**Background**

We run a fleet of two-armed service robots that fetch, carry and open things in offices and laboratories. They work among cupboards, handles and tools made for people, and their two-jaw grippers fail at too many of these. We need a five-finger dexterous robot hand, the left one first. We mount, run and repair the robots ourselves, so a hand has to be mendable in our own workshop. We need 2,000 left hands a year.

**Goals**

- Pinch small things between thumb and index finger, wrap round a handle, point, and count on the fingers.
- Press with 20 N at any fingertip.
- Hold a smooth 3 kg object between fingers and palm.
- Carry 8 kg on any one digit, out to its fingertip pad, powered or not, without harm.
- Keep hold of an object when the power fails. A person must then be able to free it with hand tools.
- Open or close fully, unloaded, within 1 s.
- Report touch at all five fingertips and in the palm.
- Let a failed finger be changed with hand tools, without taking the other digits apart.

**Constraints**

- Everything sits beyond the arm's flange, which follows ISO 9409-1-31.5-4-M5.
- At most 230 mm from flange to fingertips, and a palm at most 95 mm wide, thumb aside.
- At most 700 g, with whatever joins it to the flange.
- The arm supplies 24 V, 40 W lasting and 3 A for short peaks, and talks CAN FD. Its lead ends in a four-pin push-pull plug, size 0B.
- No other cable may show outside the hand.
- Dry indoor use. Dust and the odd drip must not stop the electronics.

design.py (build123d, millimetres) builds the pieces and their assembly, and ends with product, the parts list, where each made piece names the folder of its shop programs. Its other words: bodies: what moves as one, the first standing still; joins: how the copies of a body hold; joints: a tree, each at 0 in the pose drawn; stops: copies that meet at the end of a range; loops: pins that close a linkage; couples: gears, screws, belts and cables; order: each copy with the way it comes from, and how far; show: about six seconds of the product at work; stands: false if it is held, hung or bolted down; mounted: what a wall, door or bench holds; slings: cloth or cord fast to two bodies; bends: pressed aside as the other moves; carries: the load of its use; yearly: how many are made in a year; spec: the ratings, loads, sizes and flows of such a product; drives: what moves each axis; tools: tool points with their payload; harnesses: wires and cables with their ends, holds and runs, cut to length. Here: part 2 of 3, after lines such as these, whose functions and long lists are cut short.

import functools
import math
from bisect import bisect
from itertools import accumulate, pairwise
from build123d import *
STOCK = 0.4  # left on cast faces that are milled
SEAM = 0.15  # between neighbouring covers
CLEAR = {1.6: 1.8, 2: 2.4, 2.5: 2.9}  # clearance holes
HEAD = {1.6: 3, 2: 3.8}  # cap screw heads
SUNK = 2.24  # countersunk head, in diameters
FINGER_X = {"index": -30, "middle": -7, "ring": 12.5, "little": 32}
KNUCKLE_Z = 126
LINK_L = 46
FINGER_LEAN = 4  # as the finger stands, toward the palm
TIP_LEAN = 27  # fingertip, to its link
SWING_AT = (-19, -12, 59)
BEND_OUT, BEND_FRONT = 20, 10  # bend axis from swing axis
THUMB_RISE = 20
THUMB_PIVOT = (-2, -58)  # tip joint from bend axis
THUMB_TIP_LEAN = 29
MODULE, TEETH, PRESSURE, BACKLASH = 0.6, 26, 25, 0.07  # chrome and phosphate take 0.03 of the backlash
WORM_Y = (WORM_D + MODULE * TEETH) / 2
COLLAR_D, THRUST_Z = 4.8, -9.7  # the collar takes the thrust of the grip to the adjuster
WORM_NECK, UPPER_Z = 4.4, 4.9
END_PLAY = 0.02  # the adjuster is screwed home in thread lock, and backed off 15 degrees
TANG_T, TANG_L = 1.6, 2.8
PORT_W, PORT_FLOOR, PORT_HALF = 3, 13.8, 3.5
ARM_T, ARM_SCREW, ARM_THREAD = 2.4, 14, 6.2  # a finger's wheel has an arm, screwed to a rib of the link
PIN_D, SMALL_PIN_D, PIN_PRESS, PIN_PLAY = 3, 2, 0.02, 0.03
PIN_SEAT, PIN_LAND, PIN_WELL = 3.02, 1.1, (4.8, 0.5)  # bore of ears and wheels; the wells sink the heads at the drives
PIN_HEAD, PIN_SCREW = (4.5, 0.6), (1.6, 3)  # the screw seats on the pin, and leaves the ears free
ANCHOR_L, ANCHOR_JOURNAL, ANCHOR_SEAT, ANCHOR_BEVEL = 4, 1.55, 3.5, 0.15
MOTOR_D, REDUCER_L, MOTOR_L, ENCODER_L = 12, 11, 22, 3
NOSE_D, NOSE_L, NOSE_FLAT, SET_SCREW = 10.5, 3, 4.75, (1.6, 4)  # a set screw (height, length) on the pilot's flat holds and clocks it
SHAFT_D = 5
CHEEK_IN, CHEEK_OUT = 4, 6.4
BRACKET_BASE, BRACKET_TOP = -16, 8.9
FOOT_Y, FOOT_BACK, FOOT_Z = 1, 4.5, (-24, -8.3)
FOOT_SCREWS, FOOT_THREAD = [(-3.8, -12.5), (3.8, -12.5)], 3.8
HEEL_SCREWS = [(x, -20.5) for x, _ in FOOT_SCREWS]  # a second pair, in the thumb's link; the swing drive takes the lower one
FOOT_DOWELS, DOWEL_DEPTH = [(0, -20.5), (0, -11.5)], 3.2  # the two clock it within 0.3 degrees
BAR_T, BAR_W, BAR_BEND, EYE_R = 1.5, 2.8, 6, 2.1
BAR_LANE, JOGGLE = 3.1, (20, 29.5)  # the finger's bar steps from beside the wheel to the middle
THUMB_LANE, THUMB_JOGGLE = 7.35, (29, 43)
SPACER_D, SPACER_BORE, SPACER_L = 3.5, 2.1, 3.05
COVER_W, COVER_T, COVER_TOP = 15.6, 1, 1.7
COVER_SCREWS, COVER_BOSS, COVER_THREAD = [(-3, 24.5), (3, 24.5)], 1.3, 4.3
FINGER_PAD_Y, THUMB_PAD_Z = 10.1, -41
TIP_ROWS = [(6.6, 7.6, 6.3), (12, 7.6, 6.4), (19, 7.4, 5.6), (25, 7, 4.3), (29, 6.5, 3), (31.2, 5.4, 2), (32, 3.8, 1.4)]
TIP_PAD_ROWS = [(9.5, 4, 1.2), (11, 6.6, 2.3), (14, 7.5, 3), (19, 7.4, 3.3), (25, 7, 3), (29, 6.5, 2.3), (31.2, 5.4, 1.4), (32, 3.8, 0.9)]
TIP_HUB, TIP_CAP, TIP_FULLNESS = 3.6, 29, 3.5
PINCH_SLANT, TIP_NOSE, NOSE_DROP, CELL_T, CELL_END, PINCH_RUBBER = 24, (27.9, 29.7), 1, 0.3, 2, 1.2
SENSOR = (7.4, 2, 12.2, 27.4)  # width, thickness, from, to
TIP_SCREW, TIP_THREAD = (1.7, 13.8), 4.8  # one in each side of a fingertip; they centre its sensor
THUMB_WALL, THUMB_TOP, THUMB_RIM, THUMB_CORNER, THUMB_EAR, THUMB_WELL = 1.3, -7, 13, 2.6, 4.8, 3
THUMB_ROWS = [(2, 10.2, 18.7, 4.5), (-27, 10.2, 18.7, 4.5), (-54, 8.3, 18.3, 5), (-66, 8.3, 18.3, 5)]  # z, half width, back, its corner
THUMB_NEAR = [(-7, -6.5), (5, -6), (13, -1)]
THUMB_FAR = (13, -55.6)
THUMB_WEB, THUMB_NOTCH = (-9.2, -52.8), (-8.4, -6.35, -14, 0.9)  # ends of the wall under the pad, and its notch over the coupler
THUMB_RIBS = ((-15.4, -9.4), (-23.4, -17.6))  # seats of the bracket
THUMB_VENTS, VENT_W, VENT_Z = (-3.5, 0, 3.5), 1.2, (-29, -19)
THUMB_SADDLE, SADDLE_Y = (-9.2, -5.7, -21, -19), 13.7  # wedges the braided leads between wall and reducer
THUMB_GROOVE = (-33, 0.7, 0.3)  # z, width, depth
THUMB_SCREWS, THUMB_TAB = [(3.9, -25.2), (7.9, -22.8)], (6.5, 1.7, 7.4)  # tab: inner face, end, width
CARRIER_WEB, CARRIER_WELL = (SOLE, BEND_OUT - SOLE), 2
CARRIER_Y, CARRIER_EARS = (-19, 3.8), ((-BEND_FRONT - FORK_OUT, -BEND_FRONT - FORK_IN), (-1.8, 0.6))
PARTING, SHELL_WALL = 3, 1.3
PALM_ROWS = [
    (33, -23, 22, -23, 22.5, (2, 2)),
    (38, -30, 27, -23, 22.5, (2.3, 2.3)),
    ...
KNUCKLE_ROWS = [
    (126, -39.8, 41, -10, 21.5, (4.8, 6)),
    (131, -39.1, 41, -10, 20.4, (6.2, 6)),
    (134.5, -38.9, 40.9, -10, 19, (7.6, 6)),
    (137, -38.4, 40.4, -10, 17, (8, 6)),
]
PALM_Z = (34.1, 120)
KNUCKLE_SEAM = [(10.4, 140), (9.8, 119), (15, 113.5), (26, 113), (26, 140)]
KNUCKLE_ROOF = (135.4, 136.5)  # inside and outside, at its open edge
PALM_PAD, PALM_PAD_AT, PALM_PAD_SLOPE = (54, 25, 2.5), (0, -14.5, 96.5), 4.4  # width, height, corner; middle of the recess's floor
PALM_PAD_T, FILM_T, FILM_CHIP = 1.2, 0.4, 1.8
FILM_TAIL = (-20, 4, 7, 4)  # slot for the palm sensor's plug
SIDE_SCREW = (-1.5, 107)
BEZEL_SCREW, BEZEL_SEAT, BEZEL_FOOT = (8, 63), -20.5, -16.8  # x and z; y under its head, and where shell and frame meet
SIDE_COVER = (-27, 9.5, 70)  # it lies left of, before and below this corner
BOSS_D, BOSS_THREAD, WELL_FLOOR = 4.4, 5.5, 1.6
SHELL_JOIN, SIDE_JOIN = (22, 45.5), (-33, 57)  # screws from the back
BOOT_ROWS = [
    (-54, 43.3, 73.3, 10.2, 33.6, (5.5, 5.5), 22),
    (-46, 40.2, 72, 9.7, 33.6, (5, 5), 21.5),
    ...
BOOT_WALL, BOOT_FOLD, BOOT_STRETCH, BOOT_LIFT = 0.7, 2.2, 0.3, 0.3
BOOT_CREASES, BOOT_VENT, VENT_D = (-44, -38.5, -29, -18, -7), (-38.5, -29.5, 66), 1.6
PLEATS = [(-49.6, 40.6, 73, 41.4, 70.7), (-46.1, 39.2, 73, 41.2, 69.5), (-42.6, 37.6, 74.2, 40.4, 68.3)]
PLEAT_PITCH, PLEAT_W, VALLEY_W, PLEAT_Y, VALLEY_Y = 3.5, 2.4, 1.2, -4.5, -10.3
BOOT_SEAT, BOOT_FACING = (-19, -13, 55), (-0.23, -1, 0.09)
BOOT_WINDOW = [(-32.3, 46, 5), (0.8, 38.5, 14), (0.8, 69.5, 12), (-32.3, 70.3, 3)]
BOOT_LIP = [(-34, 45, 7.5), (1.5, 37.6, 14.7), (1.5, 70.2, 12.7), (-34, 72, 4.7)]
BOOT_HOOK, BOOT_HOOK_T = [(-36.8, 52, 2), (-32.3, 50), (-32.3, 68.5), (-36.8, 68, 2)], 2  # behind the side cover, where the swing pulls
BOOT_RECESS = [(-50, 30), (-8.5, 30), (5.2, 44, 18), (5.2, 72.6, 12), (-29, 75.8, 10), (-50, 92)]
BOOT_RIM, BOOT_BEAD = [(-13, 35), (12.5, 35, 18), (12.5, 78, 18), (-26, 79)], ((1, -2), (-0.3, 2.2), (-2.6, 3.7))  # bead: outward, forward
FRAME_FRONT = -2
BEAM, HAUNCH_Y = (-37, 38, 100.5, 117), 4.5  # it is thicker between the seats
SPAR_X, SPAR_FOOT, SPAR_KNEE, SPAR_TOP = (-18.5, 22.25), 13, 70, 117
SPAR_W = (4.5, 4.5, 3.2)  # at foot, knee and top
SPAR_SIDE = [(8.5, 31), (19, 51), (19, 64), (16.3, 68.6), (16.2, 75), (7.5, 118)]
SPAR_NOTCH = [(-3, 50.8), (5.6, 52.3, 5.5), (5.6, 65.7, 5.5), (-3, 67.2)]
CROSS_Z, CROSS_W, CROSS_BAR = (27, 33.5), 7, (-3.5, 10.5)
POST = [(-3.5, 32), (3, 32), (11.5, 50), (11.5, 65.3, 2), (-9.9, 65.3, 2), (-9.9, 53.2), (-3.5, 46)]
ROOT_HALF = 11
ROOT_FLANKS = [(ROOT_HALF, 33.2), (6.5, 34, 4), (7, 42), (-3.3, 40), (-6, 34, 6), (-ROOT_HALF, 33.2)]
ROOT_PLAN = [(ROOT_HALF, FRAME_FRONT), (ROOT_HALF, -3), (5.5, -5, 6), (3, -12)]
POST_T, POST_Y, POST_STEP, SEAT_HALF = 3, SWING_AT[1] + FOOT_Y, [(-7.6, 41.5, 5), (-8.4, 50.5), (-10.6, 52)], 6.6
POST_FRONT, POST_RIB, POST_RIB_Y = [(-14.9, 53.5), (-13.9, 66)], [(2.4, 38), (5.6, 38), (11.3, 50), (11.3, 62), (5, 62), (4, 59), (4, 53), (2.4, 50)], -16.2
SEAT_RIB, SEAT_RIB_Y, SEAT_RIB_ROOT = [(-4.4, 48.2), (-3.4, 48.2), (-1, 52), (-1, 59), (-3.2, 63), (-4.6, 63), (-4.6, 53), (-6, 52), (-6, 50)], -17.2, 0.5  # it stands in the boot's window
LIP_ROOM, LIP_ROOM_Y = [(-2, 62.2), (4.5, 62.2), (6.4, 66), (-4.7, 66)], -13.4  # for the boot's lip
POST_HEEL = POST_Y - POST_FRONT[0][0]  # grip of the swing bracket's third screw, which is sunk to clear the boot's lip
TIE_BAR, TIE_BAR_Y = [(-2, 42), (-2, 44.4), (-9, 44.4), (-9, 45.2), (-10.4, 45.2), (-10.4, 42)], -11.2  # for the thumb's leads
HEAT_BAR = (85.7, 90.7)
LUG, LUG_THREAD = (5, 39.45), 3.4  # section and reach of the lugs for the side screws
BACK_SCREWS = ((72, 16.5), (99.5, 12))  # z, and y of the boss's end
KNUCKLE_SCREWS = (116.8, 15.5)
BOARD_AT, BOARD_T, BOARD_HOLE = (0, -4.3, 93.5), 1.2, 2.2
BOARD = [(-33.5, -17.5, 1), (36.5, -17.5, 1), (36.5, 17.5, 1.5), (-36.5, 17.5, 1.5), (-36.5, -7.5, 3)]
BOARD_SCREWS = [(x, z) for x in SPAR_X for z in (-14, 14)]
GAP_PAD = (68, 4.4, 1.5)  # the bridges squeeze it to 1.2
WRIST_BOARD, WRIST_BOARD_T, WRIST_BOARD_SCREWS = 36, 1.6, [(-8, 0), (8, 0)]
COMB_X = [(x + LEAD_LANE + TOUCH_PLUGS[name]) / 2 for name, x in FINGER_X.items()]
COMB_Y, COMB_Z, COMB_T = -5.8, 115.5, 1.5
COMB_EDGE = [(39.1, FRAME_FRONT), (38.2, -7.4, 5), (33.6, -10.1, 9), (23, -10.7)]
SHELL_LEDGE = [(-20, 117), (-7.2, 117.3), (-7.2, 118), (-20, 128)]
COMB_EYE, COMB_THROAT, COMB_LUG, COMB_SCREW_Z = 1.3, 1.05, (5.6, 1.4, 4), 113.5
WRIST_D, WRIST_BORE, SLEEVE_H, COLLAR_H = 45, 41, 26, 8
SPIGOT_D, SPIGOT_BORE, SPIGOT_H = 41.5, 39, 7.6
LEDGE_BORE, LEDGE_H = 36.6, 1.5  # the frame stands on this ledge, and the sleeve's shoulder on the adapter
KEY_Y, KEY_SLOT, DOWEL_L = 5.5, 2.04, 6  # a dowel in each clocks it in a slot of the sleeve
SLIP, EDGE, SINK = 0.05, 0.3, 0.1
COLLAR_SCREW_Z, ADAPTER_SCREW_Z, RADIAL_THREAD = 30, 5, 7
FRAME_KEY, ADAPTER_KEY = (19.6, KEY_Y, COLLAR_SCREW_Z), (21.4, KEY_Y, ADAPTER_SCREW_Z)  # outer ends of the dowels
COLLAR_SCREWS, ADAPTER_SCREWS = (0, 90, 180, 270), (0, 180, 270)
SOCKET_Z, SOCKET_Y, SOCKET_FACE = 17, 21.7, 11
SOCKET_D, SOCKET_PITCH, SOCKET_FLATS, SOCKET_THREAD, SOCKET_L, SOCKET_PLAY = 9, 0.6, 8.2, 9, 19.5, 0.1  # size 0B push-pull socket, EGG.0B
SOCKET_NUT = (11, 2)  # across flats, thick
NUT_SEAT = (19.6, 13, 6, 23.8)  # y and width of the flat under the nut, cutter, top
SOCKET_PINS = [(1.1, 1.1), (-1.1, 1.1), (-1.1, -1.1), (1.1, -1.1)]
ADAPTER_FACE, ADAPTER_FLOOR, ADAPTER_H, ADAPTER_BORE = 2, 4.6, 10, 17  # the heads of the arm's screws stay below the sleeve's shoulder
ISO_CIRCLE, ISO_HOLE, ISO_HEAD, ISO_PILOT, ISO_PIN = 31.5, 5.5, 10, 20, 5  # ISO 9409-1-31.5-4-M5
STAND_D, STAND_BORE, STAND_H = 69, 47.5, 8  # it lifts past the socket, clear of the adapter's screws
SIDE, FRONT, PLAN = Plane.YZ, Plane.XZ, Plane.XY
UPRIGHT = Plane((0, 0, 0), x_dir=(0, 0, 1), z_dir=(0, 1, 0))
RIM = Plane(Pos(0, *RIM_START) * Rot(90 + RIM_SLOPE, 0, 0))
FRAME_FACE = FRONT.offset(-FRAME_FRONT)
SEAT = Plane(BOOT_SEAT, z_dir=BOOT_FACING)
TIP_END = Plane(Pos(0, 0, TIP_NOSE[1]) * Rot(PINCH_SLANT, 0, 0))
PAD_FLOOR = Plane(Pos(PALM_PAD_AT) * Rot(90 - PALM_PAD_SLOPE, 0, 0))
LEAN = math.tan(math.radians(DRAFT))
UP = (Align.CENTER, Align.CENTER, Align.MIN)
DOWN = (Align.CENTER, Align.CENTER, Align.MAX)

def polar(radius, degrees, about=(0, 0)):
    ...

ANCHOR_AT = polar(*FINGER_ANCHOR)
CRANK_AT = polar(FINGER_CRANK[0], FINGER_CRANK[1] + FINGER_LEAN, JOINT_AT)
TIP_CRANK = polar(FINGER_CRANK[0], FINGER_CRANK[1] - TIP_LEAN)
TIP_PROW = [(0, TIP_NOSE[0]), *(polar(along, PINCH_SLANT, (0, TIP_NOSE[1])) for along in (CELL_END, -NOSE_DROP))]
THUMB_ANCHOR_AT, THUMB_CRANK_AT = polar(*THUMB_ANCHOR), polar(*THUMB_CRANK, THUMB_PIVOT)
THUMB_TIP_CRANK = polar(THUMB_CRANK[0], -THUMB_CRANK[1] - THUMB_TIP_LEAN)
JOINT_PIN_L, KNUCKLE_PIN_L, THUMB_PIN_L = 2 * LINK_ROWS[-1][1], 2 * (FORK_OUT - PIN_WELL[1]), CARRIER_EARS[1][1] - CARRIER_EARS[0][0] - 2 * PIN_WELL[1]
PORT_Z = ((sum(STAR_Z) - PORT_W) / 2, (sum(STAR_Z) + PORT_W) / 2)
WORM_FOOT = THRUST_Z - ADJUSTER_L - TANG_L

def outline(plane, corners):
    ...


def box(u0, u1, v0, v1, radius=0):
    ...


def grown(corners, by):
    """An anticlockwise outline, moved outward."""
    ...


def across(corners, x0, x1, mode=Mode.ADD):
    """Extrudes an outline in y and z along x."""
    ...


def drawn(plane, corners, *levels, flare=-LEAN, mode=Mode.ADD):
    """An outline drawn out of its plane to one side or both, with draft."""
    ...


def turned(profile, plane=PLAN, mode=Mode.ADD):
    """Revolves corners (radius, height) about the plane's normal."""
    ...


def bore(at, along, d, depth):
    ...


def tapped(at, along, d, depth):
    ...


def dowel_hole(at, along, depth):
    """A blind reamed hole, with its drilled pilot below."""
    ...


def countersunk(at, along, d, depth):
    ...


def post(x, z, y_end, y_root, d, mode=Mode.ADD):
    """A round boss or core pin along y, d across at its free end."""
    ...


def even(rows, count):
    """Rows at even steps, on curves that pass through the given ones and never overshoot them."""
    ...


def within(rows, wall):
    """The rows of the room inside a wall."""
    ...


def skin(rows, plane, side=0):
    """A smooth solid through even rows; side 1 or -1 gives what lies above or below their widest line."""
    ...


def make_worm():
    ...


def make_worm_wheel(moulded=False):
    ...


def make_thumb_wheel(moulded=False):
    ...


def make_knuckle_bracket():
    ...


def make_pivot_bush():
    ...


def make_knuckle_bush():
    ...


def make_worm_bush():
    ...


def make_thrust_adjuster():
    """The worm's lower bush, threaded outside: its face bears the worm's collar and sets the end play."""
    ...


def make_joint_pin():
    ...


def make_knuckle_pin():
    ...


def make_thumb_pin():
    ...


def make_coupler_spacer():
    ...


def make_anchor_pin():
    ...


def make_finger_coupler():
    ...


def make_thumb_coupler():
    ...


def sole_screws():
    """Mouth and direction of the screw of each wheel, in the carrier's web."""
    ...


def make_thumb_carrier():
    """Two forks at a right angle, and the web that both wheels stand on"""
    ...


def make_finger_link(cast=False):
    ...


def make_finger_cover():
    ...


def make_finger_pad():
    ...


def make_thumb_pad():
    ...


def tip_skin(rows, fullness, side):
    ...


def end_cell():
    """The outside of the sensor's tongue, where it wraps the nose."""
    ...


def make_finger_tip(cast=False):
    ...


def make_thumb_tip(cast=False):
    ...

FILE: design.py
def make_tip_pad():
    with BuildPart() as pad:
        add(tip_skin(TIP_ROWS, TIP_FULLNESS, 1))
        split(bisect_by=TIP_END, keep=Keep.TOP)
        add(tip_skin(TIP_PAD_ROWS, 2.8, -1))
        split(bisect_by=TIP_END.offset(CELL_T + PINCH_RUBBER), keep=Keep.BOTTOM)
        across([*end_cell(), (1, SENSOR[3]), TIP_PROW[1]], -SENSOR[0] / 2, SENSOR[0] / 2, Mode.SUBTRACT)
    return pad.part


# ---------------------------------------------------------------- thumb


def trough(lower, wall=0, mode=Mode.ADD):
    """The thumb's body above or below its rim, or the room inside a wall."""
    sections = []
    for z, half, back, corner in THUMB_ROWS:
        floor, radius = (back - wall, corner - wall) if lower else (THUMB_TOP + wall, THUMB_CORNER - wall)
        rim = THUMB_RIM + math.copysign(wall, THUMB_RIM - floor)
        low, high = half - wall - abs(floor - THUMB_RIM) * LEAN, half - wall + wall * LEAN
        sections.append(outline(PLAN.offset(z), [(-high, rim), (-low, floor, radius), (low, floor, radius), (high, rim)]))
    return loft(sections, ruled=True, mode=mode)


def thumb_wall_x(y):
    return THUMB_ROWS[0][1] - (THUMB_RIM - y) * LEAN


def thumb_end():
    """Where the slanted end of the link leaves its ear."""
    y, z = THUMB_FAR[0] - THUMB_PIVOT[0], THUMB_FAR[1] - THUMB_PIVOT[1]
    return polar(THUMB_EAR, math.degrees(math.atan2(z, y) - math.acos(THUMB_EAR / math.hypot(y, z))), THUMB_PIVOT)


def thumb_room():
    gap, (wall, rib, *notch) = CHEEK_OUT + 0.2, THUMB_NOTCH
    with BuildPart() as room:
        trough(False, THUMB_WALL)
        drawn(FRONT.offset(1 - THUMB_TOP), box(-gap, gap, -65, THUMB_WEB[1]), -21, flare=LEAN)
        drawn(FRONT.offset(1 - THUMB_TOP), [(wall, *notch), (rib, *notch), (rib, THUMB_WEB[0]), (-wall, THUMB_WEB[0]), (-wall, 1), (wall, 1)], -21, flare=LEAN)
    return room.part


def make_thumb_link(cast=False):
    with BuildPart() as hollow:
        add(thumb_room())
        for z0, z1 in THUMB_RIBS:  # they leave a lane for the coupler
            drawn(FRONT.offset(-FOOT_Y - STOCK), box(-6.15, 10, z0, z1), 8, flare=LEAN, mode=Mode.SUBTRACT)
    with BuildPart() as link:
        trough(False)
        with BuildSketch(SIDE.offset(-12)):
            with Locations(THUMB_PIVOT):
                Circle(THUMB_EAR)
            add(outline(PLAN, [(-8, THUMB_NEAR[0][1] - 0.05), *THUMB_NEAR[1:], THUMB_FAR, thumb_end(), polar(THUMB_EAR, 190, THUMB_PIVOT), (-8, -51.6)]))
            add(outline(PLAN, [(-8, -51.6), (THUMB_TOP + 1.9, -54.2), (THUMB_TOP + 1.9, -64), (-8, -64)]), mode=Mode.SUBTRACT)
        extrude(amount=24, mode=Mode.INTERSECT)
        add(hollow.part, mode=Mode.SUBTRACT)
        if not cast:
            across(box(FOOT_Y, FOOT_Y + 1, -25, -8), -7.5, SEAT_HALF, Mode.SUBTRACT)
            for x, z in FOOT_SCREWS + HEEL_SCREWS:
                bore((x, THUMB_TOP, z), (0, 1, 0), CLEAR[2], 9)
                bore((x, THUMB_TOP, z), (0, 1, 0), HEAD[2] + 0.3, THUMB_WELL)
            for x, z in FOOT_DOWELS:
                dowel_hole((x, FOOT_Y, z), (0, -1, 0), DOWEL_DEPTH)
            bore((-12, *THUMB_PIVOT), (1, 0, 0), PIN_SEAT, 24)
            for y, z in THUMB_SCREWS:
                countersunk((thumb_wall_x(y), y, z), (-1, 0, 0), 2, 1.8)
    return link.part


def thumb_cover_room():
    near, far = THUMB_NEAR[-1][1], THUMB_FAR[1]
    with BuildPart() as room:
        trough(True, THUMB_WALL - 0.1)
        across([(12, far + 1.1), (19, far + 2.2), (19, near + 0.5), (12, near + 1)], -12, 12, Mode.INTERSECT)
        drawn(FRONT.offset(-SADDLE_Y), box(*THUMB_SADDLE), -4, flare=2 * LEAN, mode=Mode.SUBTRACT)
    return room.part


def make_thumb_cover(cast=False):
    near, far = THUMB_NEAR[-1][1], THUMB_FAR[1]
    face, end, width = THUMB_TAB
    z, inside = sum(z for _, z in THUMB_SCREWS) / 2, THUMB_ROWS[0][1] - THUMB_WALL - 0.03
    at, wide, deep = THUMB_GROOVE
    with BuildPart() as groove:
        across(box(THUMB_RIM, 20, at - wide / 2, at + wide / 2), -12, 12)
        trough(True, deep, Mode.SUBTRACT)
    with BuildPart() as cover:
        trough(True)
        add(groove.part, mode=Mode.SUBTRACT)
        for x in THUMB_VENTS:
            drawn(FRONT.offset(-17), box(x - VENT_W / 2, x + VENT_W / 2, *VENT_Z, 0.5), -2, flare=4 * LEAN, mode=Mode.SUBTRACT)
        drawn(FRONT.offset(-17), box(-PORT_HALF, PORT_HALF, PORT_Z[0] + 0.6, PORT_Z[1], 0.8), -2, flare=4 * LEAN, mode=Mode.SUBTRACT)  # the cuff covers it
        across([(THUMB_RIM, far), (19, far + 0.9), (19, near - 0.2), (THUMB_RIM, near)], -12, 12, Mode.INTERSECT)
        add(thumb_cover_room(), mode=Mode.SUBTRACT)
        tab = box(face + 0.1, inside - (THUMB_RIM - end) * LEAN, z - width / 2, z + width / 2)
        drawn(FRONT.offset(-end), tab, end - THUMB_RIM - 1, flare=LEAN)
        drawn(FRONT.offset(-THUMB_RIM), box(face - 0.2, inside + 0.5, z - width / 2 - 0.3, z + width / 2 + 0.3), -3.5, flare=LEAN)
        drawn(FRONT.offset(-THUMB_RIM - 3), box(face - 0.3, inside - 0.6, z - width / 2 - 0.4, z + width / 2 + 0.4), -1.7, flare=LEAN)
        if not cast:
            for y, z in THUMB_SCREWS:
                bore((face - 1, y, z), (1, 0, 0), 2, 4)
    return cover.part


# ---------------------------------------------------------------- palm


@functools.cache
def palm_skin(side, wall=0):
    rows = [(*row, PARTING - side * bool(wall)) for row in PALM_ROWS]
    return skin(even(within(rows, wall), 28), UPRIGHT, side)


def behind_seat(corners, level, keep, flare):
    """A prism along y, cut off at a plane parallel to the boot's seat."""
    with BuildPart() as prism:
        loft([outline(FRONT.offset(h), grown(corners, (h - 15) * flare)) for h in (-5, 40)], ruled=True)
        split(bisect_by=SEAT.offset(level), keep=keep)
    return prism.part


def on_seat(corners, low, high):
    """A slab of an outline, between two planes parallel to the boot's seat."""
    with BuildPart() as slab:
        add(behind_seat(corners, low, Keep.TOP, 0))
        split(bisect_by=SEAT.offset(high), keep=Keep.BOTTOM)
    return slab.part


def shell_ends(side):
    """Trims a half of the skin to the palm's height."""
    far, low, high = PARTING + 40 * side, *PALM_Z
    across([(PARTING - side, low - 0.02), (far, low + 0.5), (far, high - 0.5), (PARTING - side, high + 0.02)], -50, 50, Mode.INTERSECT)


@functools.cache
def palm_front():
    """The palm's front half as one solid."""
    width, height, corner = PALM_PAD
    with BuildPart() as rim:
        loft([on_seat(grown(BOOT_RIM, by), level - 1, level).faces().sort_by(Axis(BOOT_SEAT, BOOT_FACING))[-1] for by, level in BOOT_BEAD])
    with BuildPart() as front:
        add(palm_skin(-1))
        add(rim.part)
        shell_ends(-1)
        add(behind_seat(BOOT_RECESS, 0, Keep.TOP, 2 * LEAN), mode=Mode.SUBTRACT)
        drawn(PAD_FLOOR, grown(box(-width / 2, width / 2, -height / 2, height / 2, corner), 0.2), 4, flare=0.12, mode=Mode.SUBTRACT)
    return front.part


@functools.cache
def front_room():
    width, height, corner = PALM_PAD
    x, y, long, wide = FILM_TAIL
    with BuildPart() as room:
        add(palm_skin(-1, SHELL_WALL))
        add(behind_seat(grown(BOOT_RECESS, SHELL_WALL), -SHELL_WALL, Keep.TOP, 2 * LEAN), mode=Mode.SUBTRACT)
        drawn(PAD_FLOOR.offset(-1.1), grown(box(-width / 2, width / 2, -height / 2, height / 2, corner), 1), 3, flare=0.6, mode=Mode.SUBTRACT)
        across(SHELL_LEDGE, -50, 50, Mode.SUBTRACT)
        post(*SHELL_JOIN, PARTING, -22, BOSS_D, Mode.SUBTRACT)
        post(*BEZEL_SCREW, BEZEL_FOOT, -22, BOSS_D, Mode.SUBTRACT)
        add(on_seat(BOOT_WINDOW, -SHELL_WALL - 0.5, 0.5))
        drawn(PAD_FLOOR.offset(0.2), box(x - long / 2, x + long / 2, y - wide / 2, y + wide / 2, 1), -2, flare=0.12)
    return room.part


def side_zone(gap):
    """What the side cover takes of the skin."""
    x, y, z = SIDE_COVER
    with BuildPart() as zone:
        drawn(SIDE.offset(x + gap), grown([(-30, 20), (y, 20), (y, z, 6), (-30, z)], gap), -16, flare=-LEAN / 2)
    return zone.part


def side_screw_at(way):
    return (way * (PALM_ROWS[-1][2] - 0.15), *SIDE_SCREW)


def palm_shell_body():
    with BuildPart() as body:
        add(palm_front())
        drawn(FRONT.offset(-PARTING - 1), box(-60, SIDE_COVER[0], 20, SIDE_COVER[2]), 30, flare=LEAN / 2, mode=Mode.SUBTRACT)
        post(*BEZEL_SCREW, BEZEL_SEAT, -25, HEAD[1.6] + 0.3, Mode.SUBTRACT)
        post(*BEZEL_SCREW, BEZEL_FOOT + 1, BEZEL_SEAT - 1, CLEAR[1.6] + 0.1, Mode.SUBTRACT)
    return body.part


def side_cover_body():
    with BuildPart() as body:
        add(palm_skin(0))
        add(side_zone(-SEAM / 3), mode=Mode.INTERSECT)
        add(behind_seat(BOOT_RECESS, 0, Keep.TOP, 2 * LEAN), mode=Mode.SUBTRACT)
    return body.part


def side_room():
    x, z = SIDE_JOIN
    with BuildPart() as room:
        add(palm_skin(0, SHELL_WALL))
        add(behind_seat(grown(BOOT_RECESS, SHELL_WALL), -SHELL_WALL, Keep.TOP, 2 * LEAN), mode=Mode.SUBTRACT)
        add(on_seat(BOOT_WINDOW, -SHELL_WALL - 0.5, 0.5))
        across(box(-20, 12, 30, 72), -45, -26, Mode.INTERSECT)
        loft([outline(SIDE.offset(at), box(PARTING - 5 - more, PARTING + more / 2, z - 2.6 - more, z + 2.6 + more, 0.8)) for at, more in ((x + 2.6, -0.1), (-42, 0.16))], mode=Mode.SUBTRACT)  # lug for the screw
    return room.part


def make_palm_shell(cast=False):
    with BuildPart() as shell:
        add(palm_shell_body())
        add(front_room(), mode=Mode.SUBTRACT)
        if not cast:
            for way in (1, -1):
                countersunk(side_screw_at(way), (-way, 0, 0), 2, 2)
            tapped((SHELL_JOIN[0], PARTING, SHELL_JOIN[1]), (0, -1, 0), 2, BOSS_THREAD)
    return shell.part


def make_side_cover(cast=False):
    with BuildPart() as cover:
        add(side_cover_body())
        add(side_room(), mode=Mode.SUBTRACT)
        if not cast:
            bore((SIDE_JOIN[0], PARTING + 0.5, SIDE_JOIN[1]), (0, -1, 0), 2, 6)
    return cover.part


def back_screws():
    """x, z and the y at which each boss of the back shell seats"""
    return [(x, z, y) for x in SPAR_X for z, y in BACK_SCREWS] + [(x, z, PARTING) for x, z in (SHELL_JOIN, SIDE_JOIN)]


def knuckle_screws():
    return [(x, *KNUCKLE_SCREWS) for x in SPAR_X]


def screw_wells(screws):
    for x, z, y in screws:
        post(x, z, y + WELL_FLOOR, 25, HEAD[2] + 0.3, Mode.SUBTRACT)
        post(x, z, y, y + 2, CLEAR[2], Mode.SUBTRACT)


def back_shell_body():
    with BuildPart() as back:
        add(palm_skin(1))
        shell_ends(1)
        across(KNUCKLE_SEAM, -50, 50, Mode.SUBTRACT)
        screw_wells(back_screws())
    return back.part


def back_room():
    left, back, top = SIDE_COVER
    with BuildPart() as notch:
        loft([outline(SIDE.offset(x), [(0, 20), (y, 20), (y, top, 6), (0, top + 0.25)]) for x, y in ((left + 1, back + 0.2), (-45, back))])
        drawn(FRONT.offset(-back - 1), box(-50, left, 15, 80), 12, flare=LEAN, mode=Mode.INTERSECT)
    with BuildPart() as room:
        add(palm_skin(1, SHELL_WALL))
        add(notch.part)
        for x, z, y in back_screws():
            post(x, z, y, 25, HEAD[2] + 2.5, Mode.SUBTRACT)
    return room.part


def make_back_shell():
    with BuildPart() as shell:
        add(back_shell_body())
        add(back_room(), mode=Mode.SUBTRACT)
    return shell.part


def knuckle_skin(wall):
    rows = within([(*row, PARTING - bool(wall)) for row in PALM_ROWS[-3:] + KNUCKLE_ROWS], wall)
    return skin(even(rows, 16), UPRIGHT, 1)


def knuckle_zone():
    return grown(KNUCKLE_SEAM, -SEAM)


def knuckle_roof(z):
    across([(9, z), (26, z - 17 * LEAN), (26, 140), (9, 140)], -50, 50, Mode.SUBTRACT)


def knuckle_cover_body():
    with BuildPart() as body:
        add(knuckle_skin(0))
        across(knuckle_zone(), -50, 50, Mode.INTERSECT)
        knuckle_roof(KNUCKLE_ROOF[1])
        screw_wells(knuckle_screws())
    return body.part


def knuckle_room():
    with BuildPart() as room:
        add(knuckle_skin(SHELL_WALL))
        knuckle_roof(KNUCKLE_ROOF[0])
        for x, z, y in knuckle_screws():
            post(x, z, y, 25, HEAD[2] + 2.2, Mode.SUBTRACT)
    return room.part


def make_knuckle_cover():
    with BuildPart() as cover:
        add(knuckle_cover_body())
        add(knuckle_room(), mode=Mode.SUBTRACT)
    return cover.part


def make_palm_pad():
    with BuildPart() as pad:
        with BuildSketch():
            RectangleRounded(*PALM_PAD)
        extrude(amount=PALM_PAD_T)
    return pad.part


def boot_skin(wall):
    rows = within(BOOT_ROWS, wall)
    rows[-1] = (rows[-1][0] - wall, *rows[-1][1:])
    folded = []
    for x, bottom, top, back, front, n, mid in even(rows, 64):
        fold = BOOT_FOLD * min(1, max(0, x + 47) / 10) * sum(math.exp(-(((x - crease) / (1.4 + wall / 2)) ** 2)) for crease in BOOT_CREASES)
        folded.append((x, bottom + fold * 0.8, top - fold * 0.8, back, front - fold, n, mid))
    return skin(folded[3 * bool(wall) :], FRONT)


def boot_pleats(wall):
    """Crests and valleys, which fade out toward the front."""
    crest, valley = PLEAT_W / 2 - wall, VALLEY_W / 2 + wall
    crests, valleys = [], []
    for x, bottom, top, low, high in PLEATS:
        with BuildPart() as fold:
            ridge = [(-28, bottom + 4), (-23, bottom, 6), (PLEAT_Y, bottom, 6), (PLEAT_Y, top, 6), (-23, top, 6), (-28, top - 4)]
            extrude(outline(SIDE.offset(x), grown(ridge, -wall)), amount=crest, both=True)
            fillet([edge for face in fold.faces().filter_by(Axis.X) for edge in face.edges()], crest - 0.2)
        crests.append(fold.part)
        with BuildPart() as fold:
            root = [(-27, low, 5), (VALLEY_Y, low, 5), (VALLEY_Y, high, 4.5), (-27, high, 5)]
            extrude(outline(SIDE.offset(x + PLEAT_PITCH / 2), grown([(-35, low - 8), (0, low - 8), (0, high + 8), (-35, high + 8), *root[::-1]], wall)), amount=valley, both=True)
            fillet([edge for face in fold.faces().filter_by(Axis.X) for edge in face.edges()], valley - 0.2)
        valleys.append(fold.part)
    return crests, valleys


def boot_body():
    crests, valleys = boot_pleats(0)
    with BuildPart() as body:
        add(boot_skin(0))
        split(bisect_by=SEAT.offset(BOOT_LIFT), keep=Keep.TOP)
        add(crests)
        add(valleys, mode=Mode.SUBTRACT)
        add(on_seat(BOOT_LIP, 0, BOOT_LIFT + 0.1))
        add(on_seat(grown(BOOT_WINDOW, -0.05), -SHELL_WALL - 0.1, 0.2))  # neck
        add(on_seat(BOOT_LIP, -SHELL_WALL - 0.9, -SHELL_WALL))  # lip under the shell
        add(on_seat(BOOT_HOOK, -SHELL_WALL - BOOT_HOOK_T, -SHELL_WALL))
    return body.part

def boot_vent():
    with BuildPart() as vent:
        with Locations(BOOT_VENT):
            Cylinder(VENT_D / 2, 8, align=UP)
    return vent.part


def boot_room():
    crests, valleys = boot_pleats(BOOT_WALL)
    with BuildPart() as cuff:  # smaller than the link that it grips
        trough(False, BOOT_STRETCH)
        trough(True, BOOT_STRETCH)
        across([(-8, -26), (20, -26), (20, -0.5), (10, -0.5), (-8, -6)], -12, 12, Mode.INTERSECT)
    with BuildPart() as room:
        add(boot_skin(BOOT_WALL))
        split(bisect_by=SEAT.offset(BOOT_LIFT + BOOT_WALL), keep=Keep.TOP)
        add(crests)
        add(valleys, mode=Mode.SUBTRACT)
        add(on_seat(grown(BOOT_WINDOW, -0.9), -4, 1.4))
        add(cuff.part.moved(BEND))
    return room.part


def make_thumb_boot():
    with BuildPart() as boot:
        add(boot_body())
        add(boot_room(), mode=Mode.SUBTRACT)
        add(boot_vent(), mode=Mode.SUBTRACT)
    return boot.part


# ---------------------------------------------------------------- frame, wrist, boards


def frame_post():
    sole = CROSS_Z[0] - 1.5 * STOCK
    with BuildPart() as block:
        drawn(FRAME_FACE, [(-ROOT_HALF, sole), (ROOT_HALF, sole), *ROOT_FLANKS], FRAME_FRONT - ROOT_PLAN[-1][1])
        extrude(outline(PLAN, ROOT_PLAN + [(-x, *rest) for x, *rest in ROOT_PLAN[::-1]]), amount=SWING_AT[2], mode=Mode.INTERSECT)
        drawn(FRAME_FACE, POST, FRAME_FRONT - POST_FRONT[0][0])
        drawn(FRAME_FACE, TIE_BAR, FRAME_FRONT - TIE_BAR_Y)
        across([*POST_FRONT, (-17, 66), (-17, 53)], -12, 12, Mode.SUBTRACT)
        drawn(FRONT.offset(-LIP_ROOM_Y), LIP_ROOM, 2, flare=0.12, mode=Mode.SUBTRACT)
        drawn(FRAME_FACE, POST_RIB, FRAME_FRONT - POST_RIB_Y)
        drawn(FRAME_FACE, SEAT_RIB, FRAME_FRONT - SEAT_RIB_Y)
        fillet(block.edges(Select.NEW), SEAT_RIB_ROOT)
    return block.part


def post_relief():
    """Makes room for the swing drive behind its post."""
    with BuildPart() as relief:
        across([(FRAME_FRONT + 1, 35), *POST_STEP, (POST_Y + STOCK, 70), (FRAME_FRONT + 1, 70)], -11, 12)
    return relief.part


def spar_notch():
    with BuildPart() as notch:
        across(SPAR_NOTCH, -30, 30)
    return notch.part


def frame_screws():
    return [(x, z, y) for x in SPAR_X for z, y in (*BACK_SCREWS, KNUCKLE_SCREWS)]


def foot_holes(spots):
    """Holes of the five brackets' feet, at the frame's front faces."""
    return [(at * Pos(x, FOOT_Y - POST_T, z)).position for at in DRIVES[:5] for x, z in spots]


def make_palm_frame(cast=False):
    (low, high), (side, reach) = CROSS_Z, LUG
    arm = SPIGOT_BORE / 2 + STOCK
    with BuildPart() as spars:
        for x in SPAR_X:
            line = list(zip((math.copysign(SPAR_FOOT, x), x, x), (high - 1, SPAR_KNEE, SPAR_TOP), SPAR_W))
            drawn(FRAME_FACE, [(u + w / 2, z) for u, z, w in line] + [(u - w / 2, z) for u, z, w in line[::-1]], -22)
        across([(FRAME_FRONT - 1, high - 2), *SPAR_SIDE, (FRAME_FRONT - 1, SPAR_TOP + 1)], -30, 30, Mode.INTERSECT)
        add(spar_notch(), mode=Mode.SUBTRACT)
    with BuildPart() as frame:
        drawn(FRAME_FACE, box(*BEAM, 1.5), FRAME_FRONT - FOOT_Y - STOCK)
        for left, right in pairwise(FINGER_X.values()):
            drawn(FRAME_FACE, box(left + SEAT_HALF, right - SEAT_HALF, BEAM[2] + 0.1, BEAM[3] - 0.1), FRAME_FRONT - HAUNCH_Y)
        add(spars.part)
        drawn(FRAME_FACE, box(-GAP_PAD[0] / 2 - 0.5, GAP_PAD[0] / 2 + 0.5, *HEAT_BAR, 1.5), -1.6)
        drawn(FRAME_FACE, box(-arm, arm, low - 1.5 * STOCK, high), FRAME_FRONT - CROSS_BAR[0], FRAME_FRONT - CROSS_BAR[1])
        drawn(FRAME_FACE, box(-CROSS_W / 2, CROSS_W / 2, low - 1.5 * STOCK, high), FRAME_FRONT + arm, FRAME_FRONT - arm)
        add(frame_post() - post_relief())
        post(*BEZEL_SCREW, BEZEL_FOOT, POST_Y - 1, HEAD[1.6] + 0.6)
        for way in (1, -1):
            x0, x1 = sorted((way * (reach - 5.8), way * reach))
            drawn(FRAME_FACE, box(x0, x1, SIDE_SCREW[1] - side / 2, SIDE_SCREW[1] + side / 2), 1.7, -2.8)
        for x, z, y in frame_screws():
            post(x, z, y, FRAME_FRONT, BOSS_D)
        for x, z in BOARD_SCREWS:
            turned([(0, -5), (BOSS_D / 2, -5), (BOSS_D / 2 + 0.2, 0), (BOSS_D / 2 + 0.1, FRAME_FRONT - BOARD_AT[1]), (0, FRAME_FRONT - BOARD_AT[1])], Plane((x, FRAME_FRONT, BOARD_AT[2] + z), z_dir=(0, -1, 0)))
        if not cast:
            turned([(0, low), ((SPIGOT_BORE - SLIP) / 2 - EDGE, low), ((SPIGOT_BORE - SLIP) / 2, low + EDGE), ((SPIGOT_BORE - SLIP) / 2, high + 0.3), (30, high + 0.3), (30, low - 3), (0, low - 3)], mode=Mode.SUBTRACT)
            for x in FINGER_X.values():  # seats of the brackets
                across(box(FOOT_Y, FOOT_Y + 1, BEAM[2] - 1, BEAM[3] + 1), x - SEAT_HALF, x + SEAT_HALF, Mode.SUBTRACT)
            across(box(POST_Y, POST_Y + 1, SWING_AT[2] - SEAT_HALF, 70), -11, 12, Mode.SUBTRACT)
            for at in foot_holes(FOOT_SCREWS):
                bore(at, (0, 1, 0), CLEAR[2], POST_T)
            for at in foot_holes(FOOT_SCREWS)[-2:]:
                bore(at, (0, -1, 0), HEAD[2] + 0.3, 2)
            countersunk(SWING_HEEL.position, (0, 1, 0), 2, POST_HEEL)
            for at in foot_holes(FOOT_DOWELS):
                bore(at - (0, 1, 0), (0, 1, 0), SMALL_PIN_D + PIN_PLAY, POST_T + 1)
            for x, z, y in frame_screws():
                tapped((x, y, z), (0, -1, 0), 2, BOSS_THREAD)
            for x, z in BOARD_SCREWS:
                tapped((x, BOARD_AT[1], BOARD_AT[2] + z), (0, 1, 0), 2, BOSS_THREAD)
            for x in SPAR_X:
                tapped((x, FRAME_FRONT, COMB_SCREW_Z), (0, 1, 0), 2, BOSS_THREAD)
            bore((BEZEL_SCREW[0], BEZEL_FOOT, BEZEL_SCREW[1]), (0, 1, 0), 1.6, POST_Y - BEZEL_FOOT)
            for spot in WRIST_BOARD_SCREWS:
                bore((*spot, low), (0, 0, 1), 2, high - low)
            for way in (1, -1):
                tapped((way * (reach - 0.1), *SIDE_SCREW), (-way, 0, 0), 2, LUG_THREAD)
            for turn in COLLAR_SCREWS:
                tapped((*polar((SPIGOT_BORE - SLIP) / 2, turn), COLLAR_SCREW_Z), (*polar(-1, turn), 0), 2.5, RADIAL_THREAD)
            dowel_hole(FRAME_KEY, (-1, 0, 0), DOWEL_L)
    return frame.part


def make_lead_comb():
    front, (wide, thick, long) = COMB_EDGE[-1][1], COMB_LUG
    with BuildPart() as comb:
        with BuildSketch():
            add(outline(PLAN, COMB_EDGE + [(-x, *rest) for x, *rest in COMB_EDGE[::-1]]))
            for x in COMB_X:  # the twisted lead snaps through the throat into its eye
                with Locations((x, COMB_Y)):
                    Circle(COMB_EYE / 2, mode=Mode.SUBTRACT)
                add(outline(PLAN, [(x - COMB_THROAT / 2, COMB_Y), (x - COMB_EYE / 2, front), (x + COMB_EYE / 2, front), (x + COMB_THROAT / 2, COMB_Y)]), mode=Mode.SUBTRACT)
        extrude(amount=COMB_T)
        for x in SPAR_X:
            for x0, x1 in ((-wide / 2, -BOARD_HOLE / 2), (BOARD_HOLE / 2, wide / 2)):
                drawn(PLAN, box(x + x0, x + x1, FRAME_FRONT - thick, FRAME_FRONT), -long, flare=-LEAN / 2)
    return comb.part


def make_wrist_sleeve():
    out, spigot, top = WRIST_D / 2, (SPIGOT_D - SLIP) / 2, SLEEVE_H + SPIGOT_H
    inside, ledge, (seat, width, cutter, seat_top) = SPIGOT_BORE / 2, CROSS_Z[0], NUT_SEAT
    with BuildPart() as sleeve:
        turned(
            [(WRIST_BORE / 2 + EDGE, 0), (out - EDGE, 0), (out, EDGE), (out, SLEEVE_H - EDGE), (out - EDGE, SLEEVE_H), (spigot, SLEEVE_H), (spigot, top - EDGE), (spigot - EDGE, top)]
            + [(inside + EDGE, top), (inside, top - EDGE), (inside, ledge), (LEDGE_BORE / 2, ledge), (LEDGE_BORE / 2, ledge - LEDGE_H), (inside, ledge - 2 * LEDGE_H)]
            + [(inside, ADAPTER_H), (WRIST_BORE / 2, ADAPTER_H), (WRIST_BORE / 2, EDGE)]
        )
        for turn in COLLAR_SCREWS:
            bore((*polar(out, turn), COLLAR_SCREW_Z), (*polar(-1, turn), 0), CLEAR[2.5], 4)
        for turn in ADAPTER_SCREWS:
            countersunk((*polar(out - SINK, turn), ADAPTER_SCREW_Z), (*polar(-1, turn), 0), 2.5, 4)
        bore((0, SOCKET_Y, SOCKET_Z), (0, 1, 0), SOCKET_FACE, 2)
        with BuildSketch(Plane(SOCKET_AT)):  # panel cut-out for a size 0B push-pull socket
            Circle((SOCKET_D + SOCKET_PLAY) / 2)
            Rectangle(SOCKET_FLATS + SOCKET_PLAY, SOCKET_FACE, mode=Mode.INTERSECT)
        extrude(amount=-4, mode=Mode.SUBTRACT)
        with BuildSketch():
            with Locations((0, seat - cutter / 2)):
                SlotCenterToCenter(width, cutter)
        extrude(amount=seat_top, mode=Mode.SUBTRACT)
        with BuildSketch(SIDE.offset(17.5)):  # slots for the dowels, with their lead-ins
            for end, z in ((0, ADAPTER_SCREW_Z), (top, COLLAR_SCREW_Z)):
                with Locations((KEY_Y, end)):
                    SlotCenterToCenter(2 * (abs(z - end) + EDGE), KEY_SLOT, 90)
                    RegularPolygon(KEY_SLOT / 2 + 2 * EDGE, 4)
        extrude(amount=6, mode=Mode.SUBTRACT)
    return sleeve.part


def make_wrist_collar():
    with BuildPart() as collar:
        Cylinder(WRIST_D / 2, COLLAR_H, align=UP)
        Hole(SPIGOT_D / 2)
        chamfer(collar.edges().filter_by(GeomType.CIRCLE), EDGE)
        for turn in COLLAR_SCREWS:
            countersunk((*polar(WRIST_D / 2 - SINK, turn), COLLAR_SCREW_Z - SLEEVE_H), (*polar(-1, turn), 0), 2.5, 3)
    return collar.part


def make_arm_adapter():
    """Mates with a tool flange to ISO 9409-1-31.5-4-M5, by its centring spigot and the arm's screws and dowel"""
    rim, pilot, inside = (WRIST_BORE - SLIP) / 2, (ISO_PILOT - PIN_PLAY) / 2, ADAPTER_BORE / 2
    with BuildPart() as adapter:
        spigot = [(inside, 0), (pilot - EDGE, 0), (pilot, EDGE), (pilot, ADAPTER_FACE)]
        turned([*spigot, (rim - EDGE, ADAPTER_FACE), (rim, ADAPTER_FACE + EDGE), (rim, ADAPTER_H - EDGE), (rim - EDGE, ADAPTER_H), (inside + EDGE, ADAPTER_H), (inside, ADAPTER_H - EDGE)])
        dowel_hole(ADAPTER_KEY, (-1, 0, 0), DOWEL_L)
        with BuildSketch(PLAN.offset(ADAPTER_FLOOR)):  # room for the screws' heads
            with PolarLocations(ISO_CIRCLE / 2, 4, 45):
                Rectangle(ISO_PILOT, ISO_HEAD)
        extrude(amount=ADAPTER_H, mode=Mode.SUBTRACT)
        with PolarLocations(ISO_CIRCLE / 2, 4, 45):
            Hole(ISO_HOLE / 2)
        with Locations((0, ISO_CIRCLE / 2)):
            Hole(ISO_PIN / 2)
        for turn in ADAPTER_SCREWS:
            tapped((*polar((WRIST_BORE - SLIP) / 2, turn), ADAPTER_SCREW_Z), (*polar(-1, turn), 0), 2.5, RADIAL_THREAD)
    return adapter.part


def make_stand_ring():
    with BuildPart() as ring:
        Cylinder(STAND_D / 2, STAND_H, align=UP)
        Hole(STAND_BORE / 2)
    return ring.part


def make_drive_board():
    with BuildPart() as board:
        with BuildSketch():
            add(outline(PLAN, BOARD))
            with Locations(*BOARD_SCREWS):
                Circle(BOARD_HOLE / 2, mode=Mode.SUBTRACT)
        extrude(amount=BOARD_T)
    return board.part


def make_wrist_board():
    with BuildPart() as board:
        with BuildSketch():
            Circle(WRIST_BOARD / 2)
            with Locations(*WRIST_BOARD_SCREWS):
                Circle(BOARD_HOLE / 2, mode=Mode.SUBTRACT)
        extrude(amount=WRIST_BOARD_T)
    return board.part


# ---------------------------------------------------------------- bought parts


def make_reducer():
    with BuildPart() as reducer:
        Cylinder((NOSE_D - PIN_PLAY) / 2, NOSE_L, align=UP)
        chamfer(reducer.edges().sort_by(Axis.Z)[-1], EDGE)
        across(box(-MOTOR_D, -NOSE_FLAT, 0, NOSE_L), -5, 5, Mode.SUBTRACT)
        add(make_can(REDUCER_L))
        bore((0, 0, NOSE_L), (0, 0, -1), SHAFT_D + 0.06, NOSE_L + 3.1)
    return reducer.part


def make_reducer_shaft():
    with BuildPart() as shaft:
        turned(box(0, SHAFT_D / 2, -3, NOSE_L - 0.1))
        across(box(-TANG_T / 2 - 0.03, TANG_T / 2 + 0.03, WORM_FOOT - BRACKET_BASE - 0.3, NOSE_L), -3, 3, Mode.SUBTRACT)
    return shaft.part


def make_can(length):
    with BuildPart() as can:
        Cylinder(MOTOR_D / 2, length, align=DOWN)
        chamfer(can.edges().filter_by(GeomType.CIRCLE), 0.2)
    return can.part


def make_pin(d, length):
    with BuildPart() as pin:
        Cylinder(d / 2, length, align=UP)
        chamfer(pin.edges().filter_by(GeomType.CIRCLE), d / 10)
    return pin.part


def hex_socket(top, flats, depth):
    extrude(outline(PLAN.offset(top), [polar(flats / math.sqrt(3), 60 * k) for k in range(6)]), amount=-depth, mode=Mode.SUBTRACT)


def make_cap_screw(d, length):
    head = HEAD[d] / 2
    with BuildPart() as screw:
        turned([(0, -length), (0.38 * d, -length), (d / 2, 0.12 * d - length), (d / 2, 0), (head, 0), (head, 0.9 * d), (head - 0.07 * d, d), (0, d)])
        hex_socket(d, 1.5, 0.55 * d)
    return screw.part


def make_sunk_screw(d, length):
    with BuildPart() as screw:
        turned([(0, -length), (0.4 * d, -length), (d / 2, 0.1 * d - length), (d / 2, (1 - SUNK) * d / 2), (SUNK * d / 2, 0), (0, 0)])
        hex_socket(0, 0.62 * d, 0.44 * d)
    return screw.part


def make_wafer_screw():
    (d, length), (head, high) = PIN_SCREW, PIN_HEAD
    with BuildPart() as screw:
        turned([(0, -length), (0.4 * d, -length), (d / 2, 0.1 * d - length), (d / 2, 0), (head / 2, 0), (head / 2, high, EDGE), (0, high)])
        hex_socket(high, 1.3, high - 0.1)
    return screw.part


def make_set_screw(d, length):
    with BuildPart() as screw:
        turned([(0, -length), (0.38 * d, -length), (d / 2, 0.12 * d - length), (d / 2, 0), (0, 0)])
        hex_socket(0, 0.45 * d, 0.6 * d)
    return screw.part


def make_tip_sensor():
    width, thick, z0, z1 = SENSOR
    with BuildPart() as sensor:
        extrude(outline(FRONT, box(-width / 2, width / 2, z0, z1, 1)), amount=-thick)
        across([*end_cell(), TIP_PROW[0], *TIP_PROW[:0:-1]], -width / 2, width / 2)
    return sensor.part


def make_palm_sensor():
    x, y, long, wide = FILM_TAIL
    with BuildPart() as sensor:
        with BuildSketch():
            RectangleRounded(*PALM_PAD)
        extrude(amount=FILM_T)
        with Locations((x, y)):  # reader chip and lead-out
            Box(long - 1, wide - 1, FILM_CHIP, align=DOWN)
    return sensor.part


def make_gap_pad():
    with BuildPart() as pad:
        Box(*GAP_PAD, align=UP)
    return pad.part


def make_socket():
    with BuildPart() as socket:
        turned([(0, -16), (3.9, -16), (3.9, -SOCKET_THREAD), (SOCKET_D / 2, -SOCKET_THREAD), (SOCKET_D / 2, 0), (5, 0), (5, 0.8), (4.6, 1.2), (3.4, 1.2), (3.4, -8.8), (2.4, -8.8), (2.4, -2), (0, -2)])
        for way in (1, -1):
            extrude(outline(PLAN, box(way * SOCKET_FLATS / 2, way * 5, -5, 5)), amount=-SOCKET_THREAD, mode=Mode.SUBTRACT)
        with Locations(*[(*spot, -16) for spot in SOCKET_PINS]):
            Cylinder(0.45, SOCKET_L - 16, align=DOWN)
        for spot in SOCKET_PINS:
            bore((*spot, -2), (0, 0, -1), 0.7, 4)
    return socket.part


def make_socket_nut():
    with BuildPart() as nut:
        with BuildSketch():
            RegularPolygon(SOCKET_NUT[0] / 2, 6, major_radius=False, rotation=90)
            Circle(SOCKET_D / 2, mode=Mode.SUBTRACT)
        extrude(amount=SOCKET_NUT[1])
    return nut.part


# ---------------------------------------------------------------- places

KNUCKLES = [Pos(x, 0, KNUCKLE_Z) for x in FINGER_X.values()]
LINKS = [at * Rot(FINGER_LEAN, 0, 0) for at in KNUCKLES]
FINGER_TIPS = [at * Pos(0, 0, LINK_L) * Rot(TIP_LEAN, 0, 0) for at in LINKS]
SWING = Pos(SWING_AT) * Rot(0, -90, 0)
SWING_HEEL = SWING * Pos(HEEL_SCREWS[0][0], FOOT_Y - POST_HEEL, HEEL_SCREWS[0][1])
BEND = Pos(SWING_AT) * Pos(-BEND_OUT, -BEND_FRONT, 0) * Rot(0, THUMB_RISE, 0) * Plane((0, 0, 0), x_dir=(0, -1, 0), z_dir=(1, 0, 0)).location
THUMB_TIP = BEND * Pos(0, *THUMB_PIVOT) * Rot(0, 180, 0) * Rot(THUMB_TIP_LEAN, 0, 0)
DRIVES = [*KNUCKLES, SWING, BEND]
TIPS = [*FINGER_TIPS, THUMB_TIP]
TIP_JOINTS = [*FINGER_TIPS, BEND * Pos(0, *THUMB_PIVOT)]
WHEEL_TURNS = [FINGER_LEAN] * 4 + [0, THUMB_RISE]
WORMS = [at * Pos(0, WORM_Y, 0) * Rot(0, 0, -90 - TEETH * turn) for at, turn in zip(DRIVES, WHEEL_TURNS)]
WHEELS = [at * Rot(turn, 0, 0) * Rot(0, -90, 0) for at, turn in zip(DRIVES, WHEEL_TURNS)]
MOTORS = [at * Pos(0, WORM_Y, BRACKET_BASE) for at in DRIVES]
FINGER_BAR = Plane((BAR_LANE, *ANCHOR_AT), x_dir=Vector(0, *CRANK_AT) - Vector(0, *ANCHOR_AT), z_dir=(1, 0, 0)).location
THUMB_BAR = Plane((-THUMB_LANE, *THUMB_ANCHOR_AT), x_dir=Vector(0, *THUMB_CRANK_AT) - Vector(0, *THUMB_ANCHOR_AT), z_dir=(-1, 0, 0)).location
TO_X, TO_FRONT, TO_BACK = Rot(0, 90, 0), Rot(90, 0, 0), Rot(-90, 0, 0)
DRIVE_BOARD_AT = Pos(BOARD_AT) * TO_FRONT
WRIST_BOARD_AT = Pos(0, 0, CROSS_Z[0]) * Rot(180, 0, 0)
SOCKET_AT = Pos(0, SOCKET_Y, SOCKET_Z) * TO_BACK
BUSH_SIDES = (1, -1)
BUSHES = [at * Rot(0, 90 * side, 0) * Pos(0, 0, CHEEK_IN - 0.05) for at in TIPS for side in BUSH_SIDES]
KNUCKLE_BUSHES = [at * Rot(0, -90 * side, 0) * Pos(0, 0, -CHEEK_OUT) for at in DRIVES for side in BUSH_SIDES]
JOINT_PINS = [at * Pos(-JOINT_PIN_L / 2, 0, 0) * TO_X for at in TIP_JOINTS]
KNUCKLE_PINS = [at * Pos(-KNUCKLE_PIN_L / 2, 0, 0) * TO_X for at in DRIVES[:5]]
THUMB_PIN = BEND * Pos(KNUCKLE_PIN_L / 2 - THUMB_PIN_L, 0, 0) * TO_X
PIN_ENDS = [at * Pos(0, 0, length) for pins, length in ((JOINT_PINS, JOINT_PIN_L), (KNUCKLE_PINS, KNUCKLE_PIN_L), ([THUMB_PIN], THUMB_PIN_L)) for at in pins]
BORES = [at * Pos(0, WORM_Y, 0) for at in DRIVES]
SPACER_X = (BAR_T + SPACER_L) / 2 + 0.1

if __name__ == "__main__":
    bracket, worm, wheel, bush, spacer = make_knuckle_bracket(), make_worm(), make_worm_wheel(), make_pivot_bush(), make_coupler_spacer()
    link, cover, pad, tip, tip_pad, bar = make_finger_link(), make_finger_cover(), make_finger_pad(), make_finger_tip(), make_tip_pad(), make_finger_coupler()
    reducer, shaft, motor, encoder, sensor = make_reducer(), make_reducer_shaft(), make_can(MOTOR_L), make_can(ENCODER_L), make_tip_sensor()
    thumb_wheel, knuckle_bush, adjuster, worm_bush = make_thumb_wheel(), make_knuckle_bush(), make_thrust_adjuster(), make_worm_bush()
    knuckle_pin, joint_pin, crank_pin, anchor_pin, dowel = make_knuckle_pin(), make_joint_pin(), make_pin(SMALL_PIN_D, 12), make_anchor_pin(), make_pin(SMALL_PIN_D, DOWEL_L)
    screw, long_screw, cover_screw = make_cap_screw(2, 6), make_cap_screw(2, 8), make_cap_screw(1.6, 5)
    side_screw, wrist_screw, pin_screw, set_screw = make_sunk_screw(2, 4), make_sunk_screw(2.5, 8), make_wafer_screw(), make_set_screw(2, SET_SCREW[1])
    assembly = Compound(
        children=[
            make_palm_frame(),  # Palm frame-1
            make_palm_shell(),  # Palm shell-1
            make_back_shell(),  # Back shell-1
            make_side_cover(),  # Side cover-1
            make_knuckle_cover(),  # Knuckle cover-1
            make_thumb_boot(),  # Thumb boot-1
            PAD_FLOOR.location * make_palm_sensor(),  # Palm touch sensor-1
            PAD_FLOOR.offset(FILM_T).location * make_palm_pad(),  # Palm pad-1
            Pos(0, 0, COMB_Z) * make_lead_comb(),  # Lead comb-1
            make_wrist_sleeve(),  # Wrist sleeve-1
            Pos(0, 0, SLEEVE_H) * make_wrist_collar(),  # Wrist collar-1
            make_arm_adapter(),  # Arm adapter-1
            make_stand_ring(),  # Stand ring-1
            SOCKET_AT * make_socket(),  # Socket-1
            Pos(0, NUT_SEAT[0], SOCKET_Z) * TO_FRONT * make_socket_nut(),  # Socket nut-1
            DRIVE_BOARD_AT * make_drive_board(),  # Drive board-1
            WRIST_BOARD_AT * make_wrist_board(),  # Wrist board-1
            Pos(0, FRAME_FRONT, sum(HEAT_BAR) / 2) * TO_FRONT * make_gap_pad(),  # Thermal pad-1
            *[at * bracket for at in DRIVES],  # Knuckle bracket
            *[at * worm for at in WORMS],  # Worm
            *[at * wheel for at in WHEELS[:4]],  # Worm wheel
            *[at * thumb_wheel for at in WHEELS[4:]],  # Thumb wheel
            *[at * Pos(0, 0, THRUST_Z) * adjuster for at in BORES],  # Thrust adjuster
            *[at * Pos(0, 0, UPPER_Z + END_PLAY) * worm_bush for at in BORES],  # Worm bush
            *[at * reducer for at in MOTORS],  # Planetary reducer
            *[at * Pos(0, 0, BRACKET_BASE) * shaft for at in WORMS],  # Reducer shaft
            *[at * Pos(0, 0, -REDUCER_L) * motor for at in MOTORS],  # Motor
            *[at * Pos(0, 0, -REDUCER_L - MOTOR_L) * encoder for at in MOTORS],  # Encoder
            *[at * Pos(0, -NOSE_FLAT - SET_SCREW[1], SET_SCREW[0]) * TO_FRONT * set_screw for at in MOTORS],  # Motor screw
            *[at * knuckle_bush for at in KNUCKLE_BUSHES],  # Knuckle bush
            *[at * bush for at in BUSHES],  # Pivot bush
            *[at * link for at in LINKS],  # Finger link
            *[at * RIM.location * cover for at in LINKS],  # Finger cover
            *[at * RIM.location * Pos(0, FINGER_PAD_Y, COVER_T) * pad for at in LINKS],  # Finger pad
            *[at * tip for at in FINGER_TIPS],  # Finger tip
            *[at * FINGER_BAR * bar for at in KNUCKLES],  # Finger coupler
            SWING * make_thumb_carrier(),  # Thumb carrier-1
            BEND * make_thumb_link(),  # Thumb link-1
            BEND * make_thumb_cover(),  # Thumb cover-1
            BEND * Pos(0, THUMB_TOP, THUMB_PAD_Z) * TO_FRONT * make_thumb_pad(),  # Thumb pad-1
            BEND * THUMB_BAR * make_thumb_coupler(),  # Thumb coupler-1
            THUMB_TIP * make_thumb_tip(),  # Thumb tip-1
            *[at * sensor for at in TIPS],  # Tip touch sensor
            *[at * Pos(way * (SENSOR[0] / 2 + SET_SCREW[1]), *TIP_SCREW) * Rot(0, 90 * way, 0) * set_screw for at in FINGER_TIPS for way in BUSH_SIDES],  # Tip screw
            *[at * tip_pad for at in TIPS],  # Tip pad
            *[at * Pos(x, *TIP_CRANK) * TO_X * spacer for at in FINGER_TIPS for x in (SPACER_X, -SPACER_X)],  # Coupler spacer
            *[BEND * Pos(x, *THUMB_CRANK_AT) * TO_X * spacer for x in (SPACER_X - BAR_LANE - 0.02, CHEEK_IN - SPACER_L / 2 - 0.08)],  # Coupler spacer
            *[at * knuckle_pin for at in KNUCKLE_PINS],  # Knuckle pin
            THUMB_PIN * make_thumb_pin(),  # Thumb pin-1
            *[at * joint_pin for at in JOINT_PINS],  # Joint pin
            *[at * pin_screw for at in PIN_ENDS],  # Joint screw
            *[at * Pos(-6, *crank) * TO_X * crank_pin for at, crank in zip(TIPS, [TIP_CRANK] * 4 + [THUMB_TIP_CRANK])],  # Crank pin
            *[at * Pos(CHEEK_OUT - ANCHOR_L, *ANCHOR_AT) * TO_X * anchor_pin for at in KNUCKLES],  # Anchor pin
            BEND * Pos(ANCHOR_L - BEND_FRONT - CARRIER_EARS[1][1], *THUMB_ANCHOR_AT) * Rot(0, -90, 0) * anchor_pin,  # Anchor pin-5
            *[at * Pos(x, FOOT_Y - POST_T, z) * TO_BACK * dowel for at in DRIVES for x, z in FOOT_DOWELS],  # Bracket dowel
            *[Pos(at) * Rot(0, -90, 0) * dowel for at in (FRAME_KEY, ADAPTER_KEY)],  # Wrist dowel
            *[Pos(at) * TO_FRONT * screw for at in foot_holes(FOOT_SCREWS)],  # Bracket screw
            SWING_HEEL * TO_FRONT * make_sunk_screw(2, 8),  # Heel screw-1
            *[BEND * Pos(x, THUMB_TOP + THUMB_WELL, z) * TO_FRONT * long_screw for x, z in FOOT_SCREWS + HEEL_SCREWS],  # Thumb bracket screw
            *[at * Pos(0, -ARM_T, ARM_SCREW) * TO_FRONT * long_screw for at in LINKS],  # Wheel screw
            *[SWING * Plane(at, z_dir=-Vector(along)).offset(-CARRIER_WELL).location * screw for at, along in sole_screws()],  # Thumb wheel screw
            *[Pos(x, y + WELL_FLOOR, z) * TO_BACK * screw for x, z, y in back_screws() + knuckle_screws()],  # Shell screw
            *[DRIVE_BOARD_AT * Pos(*spot, BOARD_T) * screw for spot in BOARD_SCREWS],  # Board screw
            *[WRIST_BOARD_AT * Pos(*spot, WRIST_BOARD_T) * screw for spot in WRIST_BOARD_SCREWS],  # Board screw
            *[Pos(x, FRAME_FRONT - COMB_LUG[1], COMB_SCREW_Z) * TO_FRONT * screw for x in SPAR_X],  # Comb screw
            Pos(BEZEL_SCREW[0], BEZEL_SEAT, BEZEL_SCREW[1]) * TO_FRONT * make_cap_screw(1.6, 8),  # Bezel screw-1
            *[at * RIM.location * Pos(*spot, COVER_TOP - 1.6) * cover_screw for at in LINKS for spot in COVER_SCREWS],  # Cover screw
            *[Pos(side_screw_at(way)) * Rot(0, 90 * way, 0) * side_screw for way in (1, -1)],  # Side screw
            *[BEND * Pos(thumb_wall_x(y), y, z) * TO_X * side_screw for y, z in THUMB_SCREWS],  # Side screw
